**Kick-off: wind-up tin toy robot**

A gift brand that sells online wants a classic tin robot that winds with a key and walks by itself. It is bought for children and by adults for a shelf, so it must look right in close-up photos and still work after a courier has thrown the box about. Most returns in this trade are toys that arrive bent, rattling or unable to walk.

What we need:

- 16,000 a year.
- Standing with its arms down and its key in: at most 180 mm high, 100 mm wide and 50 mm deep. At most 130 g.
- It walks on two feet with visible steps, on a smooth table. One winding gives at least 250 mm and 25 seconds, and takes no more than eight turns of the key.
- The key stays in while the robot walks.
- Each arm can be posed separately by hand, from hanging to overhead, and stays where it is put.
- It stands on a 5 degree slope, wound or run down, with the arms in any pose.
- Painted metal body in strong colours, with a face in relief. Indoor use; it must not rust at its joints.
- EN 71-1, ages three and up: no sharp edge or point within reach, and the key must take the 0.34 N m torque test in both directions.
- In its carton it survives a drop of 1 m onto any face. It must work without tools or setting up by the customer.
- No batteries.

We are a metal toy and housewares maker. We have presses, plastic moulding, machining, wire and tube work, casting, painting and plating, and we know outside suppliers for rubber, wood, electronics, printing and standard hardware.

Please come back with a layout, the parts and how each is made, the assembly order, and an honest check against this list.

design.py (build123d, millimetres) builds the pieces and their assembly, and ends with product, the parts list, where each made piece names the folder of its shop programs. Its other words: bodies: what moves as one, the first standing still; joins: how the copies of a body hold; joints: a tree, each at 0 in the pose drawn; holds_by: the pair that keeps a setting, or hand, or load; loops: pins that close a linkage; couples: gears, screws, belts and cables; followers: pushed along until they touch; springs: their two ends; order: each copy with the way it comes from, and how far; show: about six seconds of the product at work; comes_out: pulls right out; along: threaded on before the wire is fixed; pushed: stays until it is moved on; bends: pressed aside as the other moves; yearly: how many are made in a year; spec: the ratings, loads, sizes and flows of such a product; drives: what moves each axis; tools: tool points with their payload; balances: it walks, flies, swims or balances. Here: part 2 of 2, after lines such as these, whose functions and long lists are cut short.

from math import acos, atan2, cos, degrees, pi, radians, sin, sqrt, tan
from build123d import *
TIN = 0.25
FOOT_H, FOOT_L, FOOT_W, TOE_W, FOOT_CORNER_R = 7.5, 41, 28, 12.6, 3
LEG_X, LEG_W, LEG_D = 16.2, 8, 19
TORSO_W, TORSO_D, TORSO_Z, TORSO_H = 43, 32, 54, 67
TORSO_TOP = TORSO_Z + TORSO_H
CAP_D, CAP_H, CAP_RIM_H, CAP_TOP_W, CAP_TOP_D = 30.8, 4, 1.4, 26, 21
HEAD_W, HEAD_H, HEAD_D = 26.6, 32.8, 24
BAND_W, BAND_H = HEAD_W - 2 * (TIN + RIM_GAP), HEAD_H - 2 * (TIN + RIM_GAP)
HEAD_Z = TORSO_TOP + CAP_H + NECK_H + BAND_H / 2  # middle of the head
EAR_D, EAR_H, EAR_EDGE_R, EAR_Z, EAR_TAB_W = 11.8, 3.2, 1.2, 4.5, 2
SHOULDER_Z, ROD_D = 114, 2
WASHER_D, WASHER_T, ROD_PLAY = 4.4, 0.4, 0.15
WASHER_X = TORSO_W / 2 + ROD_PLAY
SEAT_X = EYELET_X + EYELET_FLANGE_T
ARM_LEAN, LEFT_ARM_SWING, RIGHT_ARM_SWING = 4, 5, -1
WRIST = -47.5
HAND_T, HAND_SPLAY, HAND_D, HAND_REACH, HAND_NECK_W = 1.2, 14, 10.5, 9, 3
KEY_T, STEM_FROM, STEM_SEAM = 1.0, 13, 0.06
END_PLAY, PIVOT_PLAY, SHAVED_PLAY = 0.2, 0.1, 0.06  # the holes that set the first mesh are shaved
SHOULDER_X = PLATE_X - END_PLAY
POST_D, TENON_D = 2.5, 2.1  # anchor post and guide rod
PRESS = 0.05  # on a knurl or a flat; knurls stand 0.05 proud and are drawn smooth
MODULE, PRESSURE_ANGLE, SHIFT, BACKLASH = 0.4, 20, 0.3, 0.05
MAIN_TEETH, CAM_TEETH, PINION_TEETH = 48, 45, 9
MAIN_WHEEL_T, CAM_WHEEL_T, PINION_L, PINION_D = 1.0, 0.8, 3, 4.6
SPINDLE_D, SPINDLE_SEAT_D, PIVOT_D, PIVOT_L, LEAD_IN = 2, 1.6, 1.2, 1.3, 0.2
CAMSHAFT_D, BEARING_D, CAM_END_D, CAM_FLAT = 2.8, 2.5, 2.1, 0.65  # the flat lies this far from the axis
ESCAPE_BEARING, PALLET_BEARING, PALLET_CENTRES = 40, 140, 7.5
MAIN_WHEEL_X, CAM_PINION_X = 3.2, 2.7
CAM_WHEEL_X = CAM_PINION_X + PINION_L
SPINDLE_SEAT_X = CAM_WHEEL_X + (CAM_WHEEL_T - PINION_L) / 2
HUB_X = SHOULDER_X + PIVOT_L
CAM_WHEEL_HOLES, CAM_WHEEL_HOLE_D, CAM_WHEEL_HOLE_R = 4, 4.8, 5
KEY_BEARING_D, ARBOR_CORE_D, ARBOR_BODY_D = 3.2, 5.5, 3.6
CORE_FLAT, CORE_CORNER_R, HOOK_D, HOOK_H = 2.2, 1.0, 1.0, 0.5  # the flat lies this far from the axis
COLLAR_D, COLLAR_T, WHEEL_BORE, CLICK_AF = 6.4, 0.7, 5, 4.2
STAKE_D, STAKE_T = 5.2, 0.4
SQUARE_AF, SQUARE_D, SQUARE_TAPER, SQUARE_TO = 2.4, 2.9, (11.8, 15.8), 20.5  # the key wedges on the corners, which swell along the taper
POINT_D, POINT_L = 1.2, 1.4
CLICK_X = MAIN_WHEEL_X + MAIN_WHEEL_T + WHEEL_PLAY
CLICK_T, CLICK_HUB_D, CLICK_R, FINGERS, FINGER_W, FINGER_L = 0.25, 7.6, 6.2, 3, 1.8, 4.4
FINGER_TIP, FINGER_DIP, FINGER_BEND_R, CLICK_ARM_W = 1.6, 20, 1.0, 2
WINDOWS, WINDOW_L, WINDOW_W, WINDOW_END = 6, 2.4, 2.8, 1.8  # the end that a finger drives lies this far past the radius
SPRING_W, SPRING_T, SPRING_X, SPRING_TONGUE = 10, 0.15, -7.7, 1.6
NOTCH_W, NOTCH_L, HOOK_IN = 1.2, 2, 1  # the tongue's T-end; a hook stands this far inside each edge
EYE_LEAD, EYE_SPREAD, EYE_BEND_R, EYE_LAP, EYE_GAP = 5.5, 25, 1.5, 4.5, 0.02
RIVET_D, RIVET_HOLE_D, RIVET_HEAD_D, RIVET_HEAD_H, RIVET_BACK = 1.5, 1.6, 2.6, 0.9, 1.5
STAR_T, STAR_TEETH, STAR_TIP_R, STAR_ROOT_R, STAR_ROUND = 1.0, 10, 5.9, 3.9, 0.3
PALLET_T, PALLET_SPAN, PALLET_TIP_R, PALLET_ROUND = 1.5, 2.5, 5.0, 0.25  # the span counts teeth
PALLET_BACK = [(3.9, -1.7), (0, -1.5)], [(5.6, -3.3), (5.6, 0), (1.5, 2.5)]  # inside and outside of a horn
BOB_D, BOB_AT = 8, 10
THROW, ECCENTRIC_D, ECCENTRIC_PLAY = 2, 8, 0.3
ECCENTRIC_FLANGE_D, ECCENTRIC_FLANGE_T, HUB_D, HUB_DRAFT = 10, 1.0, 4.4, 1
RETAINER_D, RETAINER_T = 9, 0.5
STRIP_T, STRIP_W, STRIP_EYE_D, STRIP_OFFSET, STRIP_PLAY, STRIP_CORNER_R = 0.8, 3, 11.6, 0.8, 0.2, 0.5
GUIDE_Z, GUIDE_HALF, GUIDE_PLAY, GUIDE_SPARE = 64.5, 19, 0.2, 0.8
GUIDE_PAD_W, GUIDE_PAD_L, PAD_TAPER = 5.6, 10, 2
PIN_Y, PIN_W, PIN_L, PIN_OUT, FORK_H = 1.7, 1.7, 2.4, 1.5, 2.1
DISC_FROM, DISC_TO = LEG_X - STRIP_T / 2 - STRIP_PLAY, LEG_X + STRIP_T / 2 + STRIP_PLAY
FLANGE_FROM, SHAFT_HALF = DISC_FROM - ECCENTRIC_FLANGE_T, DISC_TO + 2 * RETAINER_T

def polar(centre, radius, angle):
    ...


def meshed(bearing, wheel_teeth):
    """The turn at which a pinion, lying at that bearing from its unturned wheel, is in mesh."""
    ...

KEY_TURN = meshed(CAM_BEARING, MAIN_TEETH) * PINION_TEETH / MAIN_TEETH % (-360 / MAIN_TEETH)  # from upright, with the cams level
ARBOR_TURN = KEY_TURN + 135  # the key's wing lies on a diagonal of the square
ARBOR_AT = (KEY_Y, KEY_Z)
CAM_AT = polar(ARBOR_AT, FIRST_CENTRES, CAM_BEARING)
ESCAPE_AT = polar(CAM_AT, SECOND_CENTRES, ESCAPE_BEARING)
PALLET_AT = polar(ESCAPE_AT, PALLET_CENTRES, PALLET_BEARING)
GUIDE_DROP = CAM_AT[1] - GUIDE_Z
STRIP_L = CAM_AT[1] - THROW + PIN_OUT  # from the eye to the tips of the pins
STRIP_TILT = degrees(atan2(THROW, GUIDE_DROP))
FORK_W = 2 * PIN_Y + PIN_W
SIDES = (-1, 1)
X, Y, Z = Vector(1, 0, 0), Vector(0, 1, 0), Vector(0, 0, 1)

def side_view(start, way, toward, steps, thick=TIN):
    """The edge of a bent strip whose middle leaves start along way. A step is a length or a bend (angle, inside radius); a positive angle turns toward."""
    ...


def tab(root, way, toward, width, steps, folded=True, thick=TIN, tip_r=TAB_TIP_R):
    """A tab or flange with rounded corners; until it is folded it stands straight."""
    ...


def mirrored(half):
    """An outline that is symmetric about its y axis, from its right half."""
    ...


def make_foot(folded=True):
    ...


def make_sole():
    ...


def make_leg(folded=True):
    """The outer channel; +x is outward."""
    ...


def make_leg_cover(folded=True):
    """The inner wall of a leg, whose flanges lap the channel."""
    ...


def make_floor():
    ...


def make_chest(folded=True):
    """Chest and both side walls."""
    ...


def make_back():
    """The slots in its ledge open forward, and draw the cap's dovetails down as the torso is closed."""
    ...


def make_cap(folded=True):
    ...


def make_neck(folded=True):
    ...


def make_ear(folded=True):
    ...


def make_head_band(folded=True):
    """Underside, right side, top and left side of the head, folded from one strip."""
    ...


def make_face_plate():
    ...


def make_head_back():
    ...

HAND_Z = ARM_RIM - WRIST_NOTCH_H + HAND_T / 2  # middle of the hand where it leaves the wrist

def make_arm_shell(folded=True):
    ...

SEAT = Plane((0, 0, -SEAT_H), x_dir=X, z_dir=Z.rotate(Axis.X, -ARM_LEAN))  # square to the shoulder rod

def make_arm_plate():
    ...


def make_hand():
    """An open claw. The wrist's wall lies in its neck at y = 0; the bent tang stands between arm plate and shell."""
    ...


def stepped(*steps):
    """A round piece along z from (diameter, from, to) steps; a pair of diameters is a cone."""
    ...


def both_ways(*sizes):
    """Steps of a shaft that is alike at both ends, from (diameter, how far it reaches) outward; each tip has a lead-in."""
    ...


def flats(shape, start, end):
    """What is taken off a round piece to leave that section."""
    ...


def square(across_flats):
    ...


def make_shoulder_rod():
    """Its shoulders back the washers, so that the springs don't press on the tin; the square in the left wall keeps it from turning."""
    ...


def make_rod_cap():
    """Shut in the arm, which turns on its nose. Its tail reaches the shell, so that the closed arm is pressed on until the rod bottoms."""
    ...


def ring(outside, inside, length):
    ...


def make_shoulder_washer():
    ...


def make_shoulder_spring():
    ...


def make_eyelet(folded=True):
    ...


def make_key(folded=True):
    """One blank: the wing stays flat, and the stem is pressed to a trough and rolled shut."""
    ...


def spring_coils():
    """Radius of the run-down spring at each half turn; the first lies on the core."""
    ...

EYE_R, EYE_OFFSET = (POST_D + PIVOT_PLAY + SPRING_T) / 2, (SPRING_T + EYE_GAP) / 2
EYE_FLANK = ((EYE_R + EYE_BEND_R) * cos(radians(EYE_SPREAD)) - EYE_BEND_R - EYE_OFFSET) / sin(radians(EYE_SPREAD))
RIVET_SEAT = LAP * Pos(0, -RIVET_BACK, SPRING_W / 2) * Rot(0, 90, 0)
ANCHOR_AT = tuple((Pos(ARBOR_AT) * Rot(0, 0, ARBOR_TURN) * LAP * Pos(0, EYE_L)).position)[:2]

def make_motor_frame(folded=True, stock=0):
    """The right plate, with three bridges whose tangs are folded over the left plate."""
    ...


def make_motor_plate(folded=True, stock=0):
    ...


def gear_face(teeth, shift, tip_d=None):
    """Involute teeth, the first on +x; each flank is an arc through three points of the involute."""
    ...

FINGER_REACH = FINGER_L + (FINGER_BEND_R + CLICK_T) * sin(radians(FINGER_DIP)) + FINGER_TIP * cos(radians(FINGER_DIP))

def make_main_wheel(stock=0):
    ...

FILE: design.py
def make_click():
    """Three fingers dip into the main wheel's windows: their ends drive it, and their slopes slip over it in winding."""
    root, outer, inner = WINDOW_END - FINGER_REACH, CLICK_R + FINGER_W / 2, CLICK_R - FINGER_W / 2
    with BuildPart() as click:
        with BuildSketch():
            Circle(CLICK_HUB_D / 2)
            with PolarLocations(0, FINGERS):
                Polygon((0, 0), (0, -CLICK_HUB_D / 2), (inner - CLICK_ARM_W / 2, root - CLICK_ARM_W), (CLICK_R, root - CLICK_ARM_W / 2), (outer, root), (inner - CLICK_ARM_W / 2, root), align=None)
            RegularPolygon((CLICK_AF + PRESS) / 2, 6, major_radius=False, mode=Mode.SUBTRACT)
        extrude(amount=CLICK_T)
        with PolarLocations(0, FINGERS):
            add(tab((CLICK_R, root, CLICK_T / 2), Y, -Z, FINGER_W, [FINGER_L, (FINGER_DIP, FINGER_BEND_R), FINGER_TIP], thick=CLICK_T, tip_r=CLICK_T))
    return click.part


CORE_TO, CLICK_TOP = MAIN_WHEEL_X - COLLAR_T, CLICK_X + CLICK_T
STAKE_STOCK = STAKE_T * (STAKE_D**2 - ARBOR_BODY_D**2) / (CLICK_AF**2 - ARBOR_BODY_D**2)  # length of neck that is spread over the click, and into its hexagon


def arbor_steps(folded=True):
    pivot, journal, seat = (d - SHAVED_PLAY for d in (BEARING_D, KEY_BEARING_D, WHEEL_BORE))
    top = CLICK_TOP + (STAKE_T if folded else STAKE_STOCK)
    return [
        ((pivot - 2 * LEAD_IN, pivot), -HUB_X, LEAD_IN - HUB_X),
        (pivot, LEAD_IN - HUB_X, -SHOULDER_X),
        (ARBOR_CORE_D, -SHOULDER_X, CORE_TO),
        (COLLAR_D, CORE_TO, MAIN_WHEEL_X),
        (seat, MAIN_WHEEL_X, CLICK_X),
        *([(CLICK_AF, CLICK_X, CLICK_TOP), (STAKE_D, CLICK_TOP, top)] if folded else [(CLICK_AF, CLICK_X, top)]),
        (ARBOR_BODY_D, top, SHOULDER_X),
        (journal, SHOULDER_X, SQUARE_TAPER[0]),
        ((journal, SQUARE_D), *SQUARE_TAPER),
        (SQUARE_D, SQUARE_TAPER[1], SQUARE_TO - POINT_L),
        ((SQUARE_D, POINT_D), SQUARE_TO - POINT_L, SQUARE_TO),
    ]


def core_section():
    with BuildSketch() as core:
        Circle(ARBOR_CORE_D / 2)
        split(bisect_by=Plane.YZ.offset(CORE_FLAT), keep=Keep.BOTTOM)
        fillet(core.vertices().filter_by(lambda v: abs(v.X - CORE_FLAT) < 1e-6), CORE_CORNER_R)
    return core.sketch


def spring_hooks():
    """Staked up from the core's flat. Their steep sides draw the spring along; turned the wrong way, their ramps lift its end, which drops back in winding."""
    with BuildPart() as hooks:
        with BuildSketch(Plane.YZ.offset(CORE_FLAT)):
            with Locations((0, SPRING_X + HOOK_IN), (0, SPRING_X + SPRING_W - HOOK_IN)):
                Circle(HOOK_D / 2)
        extrude(amount=HOOK_H)
        split(bisect_by=Plane((CORE_FLAT + HOOK_H, -HOOK_D / 4, 0), z_dir=(HOOK_D * 0.8, HOOK_H, 0)), keep=Keep.BOTTOM)
    return hooks.part


def make_arbor(folded=True):
    with BuildPart() as arbor:
        add(stepped(*arbor_steps(folded)))
        add(flats(core_section(), -SHOULDER_X, CORE_TO), mode=Mode.SUBTRACT)
        add(flats(square(SQUARE_AF), SQUARE_TAPER[0], SQUARE_TO), mode=Mode.SUBTRACT)
        if folded:
            add(spring_hooks())
            with BuildSketch(Plane.XY.offset(CLICK_X)):
                RegularPolygon(CLICK_AF / 2, 6, major_radius=False)
            extrude(amount=CLICK_T)
    return arbor.part


SPRING_START = Vector(CORE_FLAT + SPRING_T / 2, -SPRING_TONGUE)


def mainspring_steps():
    """From the tongue on the core's flat, through the coils, round the anchor post and back onto itself."""
    radii, spread = spring_coils(), (EYE_SPREAD, EYE_BEND_R - SPRING_T / 2)
    corner = acos((CORE_FLAT - CORE_CORNER_R) / (ARBOR_CORE_D / 2 - CORE_CORNER_R))
    grip = [SPRING_TONGUE + (CORE_FLAT - CORE_CORNER_R) * tan(corner), (degrees(corner), CORE_CORNER_R), (180 - degrees(corner), ARBOR_CORE_D / 2)]
    coils = [(180, (a + b - SPRING_T) / 2) for a, b in zip(radii[1:], radii[2:])]
    half_eye = (-90 - EYE_SPREAD, EYE_R - SPRING_T / 2)
    return [*grip, *coils, EYE_LEAD, spread, EYE_FLANK, half_eye, half_eye, EYE_FLANK, spread, EYE_LAP]


def make_mainspring():
    with BuildPart() as spring:
        extrude(side_view(SPRING_START, Y, -X, mainspring_steps(), SPRING_T), amount=SPRING_W, dir=Z)
        with Locations(RIVET_SEAT):
            Cylinder(RIVET_HOLE_D / 2, 4 * SPRING_T, mode=Mode.SUBTRACT)
        with BuildSketch(Plane.YZ.offset(SPRING_START.X)):
            with Locations((0, 0), (0, SPRING_W)):
                SlotOverall(2 * NOTCH_L, NOTCH_W, rotation=90)
        extrude(amount=SPRING_T, both=True, mode=Mode.SUBTRACT)
    return spring.part


RIVET_GRIP = 2 * SPRING_T + EYE_GAP


def make_spring_rivet():
    with BuildPart() as rivet:
        with BuildSketch(Plane.XZ):
            with BuildLine():
                dome = (RIVET_HEAD_D**2 / 4 + RIVET_HEAD_H**2) / (2 * RIVET_HEAD_H)
                Polyline((0, RIVET_HEAD_H), (0, -RIVET_GRIP / 2), (RIVET_D / 2, -RIVET_GRIP / 2), (RIVET_D / 2, 0), (RIVET_HEAD_D / 2, 0))
                RadiusArc((0, RIVET_HEAD_H), (RIVET_HEAD_D / 2, 0), dome)
            make_face()
        revolve(axis=Axis.Z)
        mirror(about=Plane.XY.offset(-RIVET_GRIP / 2))
    return rivet.part


def make_pinion():
    with BuildPart() as pinion:
        with BuildSketch():
            add(gear_face(PINION_TEETH, SHIFT, PINION_D))
            Circle((SPINDLE_SEAT_D - PRESS) / 2, mode=Mode.SUBTRACT)
        extrude(amount=PINION_L)
    return pinion.part


def make_cam_wheel():
    with BuildPart() as wheel:
        with BuildSketch():
            add(gear_face(CAM_TEETH, -SHIFT))
            Circle((CAMSHAFT_D - PRESS) / 2, mode=Mode.SUBTRACT)
            with PolarLocations(CAM_WHEEL_HOLE_R, CAM_WHEEL_HOLES):
                Circle(CAM_WHEEL_HOLE_D / 2, mode=Mode.SUBTRACT)
        extrude(amount=CAM_WHEEL_T)
    return wheel.part


def make_star_wheel():
    with BuildPart() as wheel:
        with BuildSketch() as star:
            Polygon(*(polar((0, 0), STAR_ROOT_R if k % 2 else STAR_TIP_R, 180 * k / STAR_TEETH) for k in range(2 * STAR_TEETH)), align=None)
            fillet(star.vertices(), STAR_ROUND)
            Circle((SPINDLE_SEAT_D - PRESS) / 2, mode=Mode.SUBTRACT)
        extrude(amount=STAR_T)
    return wheel.part


def make_pallet():
    """Two horns, which the star wheel's teeth throw to and fro, and a bob that slows them. The star lies toward -y."""
    tip = polar((0, -PALLET_CENTRES), PALLET_TIP_R, 90 - 180 * PALLET_SPAN / STAR_TEETH)
    inside, outside = PALLET_BACK
    with BuildPart() as pallet:
        with BuildSketch() as plan:
            Polygon(*mirrored([*reversed(inside), tip, *outside, (outside[-1][0], BOB_AT)]), align=None)
            with Locations((0, BOB_AT)):
                Circle(BOB_D / 2)
            fillet(plan.vertices().filter_by(lambda v: v.Y < BOB_AT - 1), PALLET_ROUND)
            Circle((SPINDLE_SEAT_D - PRESS) / 2, mode=Mode.SUBTRACT)
        extrude(amount=PALLET_T)
    return pallet.part


SPINDLE_STEPS = both_ways((SPINDLE_D, SPINDLE_SEAT_X), (SPINDLE_SEAT_D, SHOULDER_X), (PIVOT_D, HUB_X))
POST_STEPS = both_ways((POST_D, SHOULDER_X), (TENON_D, HUB_X))
GUIDE_STEPS = both_ways((POST_D, SHOULDER_X), (TENON_D, GUIDE_HALF))
CAMSHAFT_STEPS = both_ways((CAMSHAFT_D, SHOULDER_X), (BEARING_D - SHAVED_PLAY, HUB_X), (CAM_END_D, SHAFT_HALF))


def make_spindle():
    """Alike at both ends. The pinion is pressed against one shoulder, the star wheel or the pallet against the other."""
    return stepped(*SPINDLE_STEPS)


def make_anchor_post():
    return stepped(*POST_STEPS)


def make_guide_rod():
    """Its shoulders lie between the motor plates."""
    return stepped(*GUIDE_STEPS)


def cam_end(less=0):
    """The flat lies parallel to the throw, so that two like eccentrics, facing each other, stand half a turn apart."""
    with BuildSketch() as plan:
        Circle((CAM_END_D - less) / 2)
        with Locations((0, CAM_FLAT - less / 2)):
            Rectangle(CAM_END_D, CAM_END_D, align=(Align.CENTER, Align.MIN), mode=Mode.SUBTRACT)
    return plan.sketch


def make_camshaft():
    """In one piece with its pinion, against which the cam wheel is pressed. Inner shoulders set its end play, outer ones stop the eccentrics."""
    with BuildPart() as shaft:
        add(stepped(*CAMSHAFT_STEPS))
        for start, end in ((-SHAFT_HALF, -HUB_X), (HUB_X, SHAFT_HALF)):
            add(flats(cam_end(), start, end), mode=Mode.SUBTRACT)
        with BuildSketch(Plane.XY.offset(CAM_PINION_X)):
            add(gear_face(PINION_TEETH, SHIFT, PINION_D))
        extrude(amount=PINION_L)
    return shaft.part


def eccentric_bore():
    with BuildPart() as bore:
        with BuildSketch(Plane.XY.offset(HUB_X)):
            add(cam_end(PRESS))
        extrude(amount=DISC_TO - HUB_X)
    return bore.part


def make_eccentric():
    """The strip rides on the disc, between flange and retainer."""
    with BuildPart() as eccentric:
        for diameter, start, end in ((ECCENTRIC_FLANGE_D, FLANGE_FROM, DISC_FROM), (ECCENTRIC_D, DISC_FROM, DISC_TO)):
            with BuildSketch(Plane.XY.offset(start)):
                with Locations((THROW, 0)):
                    Circle(diameter / 2)
            extrude(amount=end - start)
        with BuildSketch(Plane.XY.offset(FLANGE_FROM)):
            Circle(HUB_D / 2)
        extrude(amount=HUB_X - FLANGE_FROM, taper=HUB_DRAFT)
        add(eccentric_bore(), mode=Mode.SUBTRACT)
    return eccentric.part


def make_retainer():
    return ring(RETAINER_D, CAM_END_D - PRESS, RETAINER_T)


def make_walking_strip():
    """The eye rides on an eccentric and the slot on the guide rod, so the two pins run round an oval. The shank steps back to clear the key."""
    w, pad, fork = STRIP_W / 2, GUIDE_PAD_W / 2, -STRIP_L + PIN_L
    top, bottom = -GUIDE_DROP + GUIDE_PAD_L / 2, -GUIDE_DROP - GUIDE_PAD_L / 2
    lower = [(PIN_Y - PIN_W / 2, fork), (PIN_Y - PIN_W / 2, -STRIP_L), (FORK_W / 2, -STRIP_L), (FORK_W / 2, fork + FORK_H), (w, fork + FORK_H), (w, bottom - PAD_TAPER), (pad, bottom), (pad, top)]
    upper = [(STRIP_OFFSET + w, top + PAD_TAPER), (STRIP_OFFSET + w, 0), (STRIP_OFFSET - w, 0), (STRIP_OFFSET - w, top + 2 * PAD_TAPER)]
    with BuildPart() as strip:
        with BuildSketch() as plan:
            Polygon(*lower, *upper, *((-x, y) for x, y in reversed(lower)), align=None)
            Circle(STRIP_EYE_D / 2)
            fillet(plan.vertices().filter_by(lambda v: v.Y < -1), STRIP_CORNER_R)
            Circle((ECCENTRIC_D + ECCENTRIC_PLAY) / 2, mode=Mode.SUBTRACT)
            with Locations((0, -GUIDE_DROP)):
                SlotCenterToCenter(2 * THROW + GUIDE_SPARE, TENON_D + GUIDE_PLAY, rotation=90, mode=Mode.SUBTRACT)
        extrude(amount=STRIP_T / 2, both=True)
    return strip.part


# ---------------------------------------------------------------- places


def across(x, at, turn=0):
    """On an axis that runs across the robot through at = (y, z)."""
    return Pos(x, *at) * Plane.YZ.location * Rot(0, 0, turn)


def half_turn(side):
    """Carries a piece from the left side to the right."""
    return Rot(0, 0, 0 if side > 0 else 180)


def shoulder(side, x):
    swing = LEFT_ARM_SWING if side > 0 else RIGHT_ARM_SWING
    return Pos(0, 0, SHOULDER_Z) * Rot(swing, 0, 0) * half_turn(side) * across(x, (0, 0))


def arm(side):
    return shoulder(side, SEAT_X) * SEAT.location.inverse()


def eye_at(side):
    return CAM_AT[0] + side * THROW, CAM_AT[1]


def named(piece, *numbers):
    return [f"{piece}-{n}" for n in numbers]


if __name__ == "__main__":
    foot, sole, leg, leg_cover = make_foot(), make_sole(), make_leg(), make_leg_cover()
    arm_shell, arm_plate, hand, eyelet, ear = make_arm_shell(), make_arm_plate(), make_hand(), make_eyelet(), make_ear()
    washer, coil, rod_cap, spindle = make_shoulder_washer(), make_shoulder_spring(), make_rod_cap(), make_spindle()
    eccentric, retainer, strip = make_eccentric(), make_retainer(), make_walking_strip()
    assembly = Compound(children=[
        Pos(0, 0, TORSO_Z) * make_floor(),  # Floor-1
        *[Pos(s * LEG_X, 0, 0) * foot for s in SIDES],  # Foot
        *[Pos(s * LEG_X, 0, 0) * sole for s in SIDES],  # Sole
        *[half_turn(s) * Pos(LEG_X, 0, FOOT_H) * leg for s in SIDES],  # Leg
        *[half_turn(s) * Pos(LEG_X, 0, FOOT_H) * leg_cover for s in SIDES],  # Leg cover
        Pos(0, 0, TORSO_Z) * make_chest(),  # Chest-1
        Pos(0, 0, TORSO_Z) * make_back(),  # Back-1
        Pos(0, 0, TORSO_TOP) * make_cap(),  # Cap-1
        Pos(0, 0, TORSO_TOP + CAP_H) * make_neck(),  # Neck-1
        Pos(0, 0, HEAD_Z) * make_head_band(),  # Head band-1
        Pos(0, -HEAD_D / 2, HEAD_Z) * Rot(90, 0, 0) * make_face_plate(),  # Face plate-1
        half_turn(-1) * Pos(0, -HEAD_D / 2, HEAD_Z) * Rot(90, 0, 0) * make_head_back(),  # Head back-1
        *[half_turn(-s) * across(-BAND_W / 2 - EAR_H, (0, HEAD_Z + EAR_Z)) * ear for s in SIDES],  # Ear
        across(0, (0, SHOULDER_Z)) * make_shoulder_rod(),  # Shoulder rod-1
        *[shoulder(s, WASHER_X) * washer for s in SIDES],  # Shoulder washer
        *[shoulder(s, WASHER_X + WASHER_T) * coil for s in SIDES],  # Shoulder spring
        *[shoulder(s, SEAT_X) * eyelet for s in SIDES],  # Eyelet
        *[shoulder(s, SEAT_X) * rod_cap for s in SIDES],  # Rod cap
        *[arm(s) * arm_plate for s in SIDES],  # Arm plate
        *[arm(s) * arm_shell for s in SIDES],  # Arm shell
        *[arm(s) * Pos(0, WRIST + 2 * TIN, HAND_Z) * Rot(-HAND_SPLAY, 0, 0) * hand for s in SIDES],  # Hand
        Pos(0, *ARBOR_AT) * Rot(KEY_TURN - 90, 0, 0) * make_key(),  # Key-1
        Pos(0, 0, 0) * make_motor_frame(),  # Motor frame-1
        Pos(0, 0, 0) * make_motor_plate(),  # Motor plate-1
        across(0, ARBOR_AT, ARBOR_TURN) * make_arbor(),  # Arbor-1
        across(SPRING_X, ARBOR_AT, ARBOR_TURN) * make_mainspring(),  # Mainspring-1
        across(SPRING_X, ARBOR_AT, ARBOR_TURN) * RIVET_SEAT * Pos(0, 0, RIVET_GRIP / 2) * make_spring_rivet(),  # Spring rivet-1
        across(0, ANCHOR_AT) * make_anchor_post(),  # Anchor post-1
        across(MAIN_WHEEL_X, ARBOR_AT, ARBOR_TURN) * make_main_wheel(),  # Main wheel-1
        across(CLICK_X, ARBOR_AT, ARBOR_TURN) * make_click(),  # Click-1
        across(0, CAM_AT) * make_camshaft(),  # Camshaft-1
        across(CAM_WHEEL_X, CAM_AT) * make_cam_wheel(),  # Cam wheel-1
        *[across(0, at) * spindle for at in (ESCAPE_AT, PALLET_AT)],  # Spindle
        across(SPINDLE_SEAT_X, ESCAPE_AT, meshed(ESCAPE_BEARING, CAM_TEETH)) * make_pinion(),  # Pinion-1
        across(-SPINDLE_SEAT_X - STAR_T, ESCAPE_AT, PALLET_BEARING) * make_star_wheel(),  # Star wheel-1
        across(-SPINDLE_SEAT_X - PALLET_T, PALLET_AT, PALLET_BEARING - 90) * make_pallet(),  # Pallet-1
        across(0, (0, GUIDE_Z)) * make_guide_rod(),  # Guide rod-1
        *[half_turn(s) * across(0, CAM_AT) * eccentric for s in SIDES],  # Eccentric
        *[half_turn(s) * across(DISC_TO, CAM_AT) * retainer for s in SIDES],  # Retainer
        *[across(s * LEG_X, eye_at(s), -s * STRIP_TILT) * strip for s in SIDES],  # Walking strip
    ])

PURPLE, NAVY, YELLOW = "#472a7e paint", "#18203c paint", "#d6a03c paint"
STEEL, WIRE = "steel DC01", "cold-heading steel C10C"
PIECES = {
    "Floor": (STEEL, PURPLE), "Foot": (STEEL, YELLOW), "Sole": (STEEL, YELLOW), "Leg": (STEEL, PURPLE), "Leg cover": (STEEL, PURPLE),
    "Chest": (STEEL, NAVY), "Back": (STEEL, NAVY), "Cap": (STEEL, YELLOW), "Neck": (STEEL, NAVY),
    "Head band": (STEEL, PURPLE), "Face plate": (STEEL, PURPLE), "Head back": (STEEL, PURPLE), "Ear": (STEEL, YELLOW),
    "Arm plate": (STEEL, PURPLE), "Arm shell": (STEEL, PURPLE), "Hand": (STEEL, "nickel"),
    "Shoulder rod": (WIRE, "nickel"), "Shoulder washer": (STEEL, "nickel"), "Shoulder spring": ("stainless steel 304", "stainless steel"), "Eyelet": ("brass C260", "brass"),
    "Rod cap": (WIRE, "steel"), "Key": (STEEL, "nickel"),
    "Motor frame": (STEEL, "zinc steel"), "Motor plate": (STEEL, "zinc steel"),
    "Arbor": (WIRE, "steel"), "Mainspring": ("spring steel", "blackened steel"), "Main wheel": ("steel HC420LA", "zinc steel"), "Click": ("spring steel", "blackened steel"),
    "Camshaft": (WIRE, "steel"), "Pinion": ("brass C360", "brass"), "Cam wheel": (STEEL, "zinc steel"),
    "Spindle": (WIRE, "steel"), "Star wheel": ("brass C260", "brass"), "Pallet": (STEEL, "zinc steel"),
    "Anchor post": (WIRE, "steel"), "Guide rod": (WIRE, "steel"), "Eccentric": ("acetal (POM)", "white plastic"), "Retainer": (STEEL, "zinc steel"), "Walking strip": (STEEL, "zinc steel"),
}
TRAITS = {name: {"set": True} for name in ("Foot", "Leg", "Leg cover", "Chest", "Cap", "Neck", "Head band", "Ear", "Arm shell", "Eyelet", "Motor frame", "Motor plate", "Arbor")}
TRAITS.update({"Click": {"flexible": True}, "Mainspring": {"flexible": True}})
LIMBS = [(1, "right", -1), (2, "left", 1)]
ACROSS = [1, 0, 0]
RIVET_WAY = Plane(across(0, ARBOR_AT, ARBOR_TURN) * RIVET_SEAT).z_dir


def hinge(name, on, moves, at, x=0, **more):
    return {"name": name, "type": "hinge", "on": on, "moves": moves, "at": [x, *at], "axis": ACROSS, **more}


def put(copies, way, travel):
    return {"put": copies if isinstance(copies, list) else [copies], "from": list(way), "travel": travel}


def group(name, first, *steps):
    return {"group": name, "steps": [{"put": [first]}, *steps]}


# 6.5 turns of the key pull its coils tight, at 45 N mm and 1300 MPa at most; lifting one side takes 15 N mm at the arbor.
# So a winding gives about 22 double steps, or 0.31 m, in 35 seconds; the pallet holds the cams to 65 rpm.
# The tight spring, 5.9 in radius, stops the key: 0.34 N m pulls 58 N on the riveted eye, and bends the anchor post with 100 MPa.
# Turned the wrong way, the arbor's hooks slip in the spring and the key drives the train with up to 0.385 N m.
# The main wheel's teeth bear 0.5 N m; the camshaft's pinion and the click are still to be worked out.
# The first mesh has a contact ratio of 1.3, and 1.2 with all its play taken up.
# Each shoulder spring presses with 9 N and holds 5 N mm; a level arm weighs 1.5 N mm.
# With both arms forward the toy tips at 10.6 degrees.
product = {
    "name": "Wind-up tin robot",
    "yearly": 16000,
    "pieces": {
        **{name: {"folder": name.lower().replace(" ", "_"), "material": material, "finish": finish, **TRAITS.get(name, {})} for name, (material, finish) in PIECES.items()},
        "Spring rivet": {"bought": f"RIVET {RIVET_D}x{RIVET_GRIP:g}"},
    },
    "bodies": {
        "frame": ["Floor-1"],
        "arbor": ["Arbor-1", "Click-1"],
        "key": ["Key-1"],
        "main wheel": ["Main wheel-1"],
        "camshaft": ["Camshaft-1", "Cam wheel-1", *named("Eccentric", 1, 2), *named("Retainer", 1, 2)],
        "escape shaft": ["Spindle-1", "Pinion-1", "Star wheel-1"],
        "pallet": ["Spindle-2", "Pallet-1"],
        **{f"{side} strip": [f"Walking strip-{n}"] for n, side, s in LIMBS},
        **{f"{side} arm": [f"Arm plate-{n}", f"Arm shell-{n}", f"Hand-{n}", f"Eyelet-{n}"] for n, side, s in LIMBS},
    },
    "joins": [
        *[[f"{a}-{n}", f"{b}-{n}", "stake"] for n in (1, 2) for a, b in (("Leg", "Leg cover"), ("Leg", "Foot"), ("Leg cover", "Foot"), ("Arm shell", "Arm plate"))],
        *[[copy, "Floor-1", "stake"] for copy in (*named("Leg", 1, 2), *named("Leg cover", 1, 2), "Chest-1", "Motor frame-1", "Motor plate-1")],
        *[[copy, "Head band-1", "stake"] for copy in ("Neck-1", *named("Ear", 1, 2))],
        *[["Head band-1", copy, "stake"] for copy in ("Face plate-1", "Head back-1")],
        *[["Cap-1", copy, "stake"] for copy in ("Chest-1", "Neck-1")],
        *[[copy, "Back-1", "stake"] for copy in ("Chest-1", "Motor frame-1", "Motor plate-1")],
        ["Motor frame-1", "Motor plate-1", "stake"],
        *[[f"Foot-{n}", f"Sole-{n}", "crimp"] for n in (1, 2)],
        # upset ends
        ["Arbor-1", "Click-1", "stake"],
        *[[f"Eyelet-{n}", f"Arm plate-{n}", "stake"] for n in (1, 2)],
        # on knurls and flats
        *[[copy, "Camshaft-1", "press"] for copy in ("Cam wheel-1", *named("Eccentric", 1, 2), *named("Retainer", 1, 2))],
        *[[copy, "Spindle-1", "press"] for copy in ("Pinion-1", "Star wheel-1")],
        ["Pallet-1", "Spindle-2", "press"],
        *[[copy, "Shoulder rod-1", "press"] for copy in named("Rod cap", 1, 2)],
    ],
    "joints": [
        hinge("run", "frame", "main wheel", ARBOR_AT),
        hinge("wind", "main wheel", "arbor", ARBOR_AT),
        {"name": "key", "type": "slide", "on": "arbor", "moves": "key", "at": [STEM_FROM, *ARBOR_AT], "axis": ACROSS, "range": [0, 30], "comes_out": True, "holds_by": ["Key-1", "Arbor-1"]},
        hinge("cams", "frame", "camshaft", CAM_AT),
        hinge("escape", "frame", "escape shaft", ESCAPE_AT),
        hinge("pallet", "frame", "pallet", PALLET_AT, range=[-13, 13]),
        *[hinge(f"{side} step", "camshaft", f"{side} strip", eye_at(s), s * LEG_X) for n, side, s in LIMBS],
        hinge("right shoulder", "frame", "right arm", (0, SHOULDER_Z), -SEAT_X, holds_by=["Shoulder spring-1", "Eyelet-1"]),
        hinge("left shoulder", "frame", "left arm", (0, SHOULDER_Z), SEAT_X, holds_by=["Shoulder spring-2", "Eyelet-2"], after={"key": 30}),  # turns all round once the key is out
    ],
    "loops": [{"between": [f"{side} strip", "frame"], "type": "slot", "at": [s * LEG_X, 0, GUIDE_Z], "axis": ACROSS, "along": [0, s * THROW, GUIDE_DROP]} for n, side, s in LIMBS],
    "couples": [
        {"follows": "run", "drive": "cams", "ratio": -PINION_TEETH / MAIN_TEETH, "between": ["Main wheel-1", "Camshaft-1"]},
        {"follows": "cams", "drive": "escape", "ratio": -PINION_TEETH / CAM_TEETH, "between": ["Cam wheel-1", "Pinion-1"]},
    ],
    "followers": [{"joint": "pallet", "between": ["Pallet-1", "Star wheel-1"], "pushed": True}],
    "bends": [["Click-1", "Main wheel-1"]],
    "springs": [{"copy": "Mainspring-1", "from": ["frame", [SPRING_X + SPRING_W / 2, *ANCHOR_AT]], "to": ["arbor", [SPRING_X + SPRING_W / 2, *ARBOR_AT]]}],
    "drives": [],

    "tools": [{"on": f"Hand-{n}", "at": list((arm(s) * Pos(0, WRIST - HAND_REACH - HAND_D / 2, HAND_Z)).position), "payload_kg": 0} for n, side, s in LIMBS],  # the claws are ornaments
    "balances": True,
    "order": [
        group("spring", "Mainspring-1", put("Spring rivet-1", RIVET_WAY, 2)),
        group("winding set", "Arbor-1", put("Main wheel-1", X, 25), put("Click-1", X, 25), put("@spring", -X, 12)),
        group("cam set", "Camshaft-1", put("Cam wheel-1", X, 20)),
        group("escape set", "Spindle-1", put("Star wheel-1", -X, 10), put("Pinion-1", X, 10)),
        group("pallet set", "Spindle-2", put("Pallet-1", -X, 10)),
        group("motor", "Motor frame-1", put("@winding set", X, 20), put("Anchor post-1", X, 20), put("Guide rod-1", X, 30), put("@escape set", X, 20), put("@pallet set", X, 20), put("@cam set", X, 42),
              put("Motor plate-1", X, 16), *[put(f"{piece}-{n}", s * X, 12) for n, side, s in LIMBS for piece in ("Eccentric", "Walking strip", "Retainer")]),
        *[group(f"{side} leg", f"Leg-{n}", put(f"Leg cover-{n}", -s * X, 8)) for n, side, s in LIMBS],
        group("head", "Cap-1", put("Neck-1", Z, 5), put("Head band-1", Z, 5), *[put(f"Ear-{n}", s * X, 5) for n, side, s in LIMBS], put("Face plate-1", -Y, 8), put("Head back-1", Y, 8)),
        group("front", "Chest-1", put("@head", Z, 5)),  # still open and empty, so a straight punch folds the cap's two tabs
        group("torso", "Back-1", put("@motor", -Y, 8), put("@front", -Y, 38)),
        *[group(f"{side} arm", f"Arm plate-{n}", put(f"Eyelet-{n}", -s * X, 4), put(f"Rod cap-{n}", s * X, 6),
                *[put(f"{piece}-{n}", (arm(s) * Pos(Z)).position - arm(s).position, 12) for piece in ("Hand", "Arm shell")]) for n, side, s in LIMBS],
        {"put": ["Floor-1"]},
        *[put(f"@{side} leg", -Z, 5) for n, side, s in LIMBS],
        put("@torso", Z, 60),  # the forks pass the floor in sight, and the legs are still open below
        *[put(f"{piece}-{n}", -Z, 10) for n, side, s in LIMBS for piece in ("Foot", "Sole")],
        put("Shoulder rod-1", -X, 60),  # a hollow anvil backs the left wall as the square goes home
        *[put(copy, s * X, 12) for n, side, s in LIMBS for copy in (f"Shoulder washer-{n}", f"Shoulder spring-{n}", f"@{side} arm")],
        put("Key-1", X, 30),
    ],
    "show": [
        {"move": {"wind": -1440}, "seconds": 2},
        {"move": {"right shoulder": -165, "left shoulder": 195}, "seconds": 1.2},
        {"move": {"escape": 3600}, "seconds": 3, "steady": True},
    ],
    "spec": {
        "size": [87, FOOT_L, 160],
        "grams": 110,
        "loads": [{"joint": "wind", "newton_metres": 0.34}, {"joint": "run", "newton_metres": 0.05}],  # the torque test for toys, against the tight spring; fully wound, rounded up
    },
}
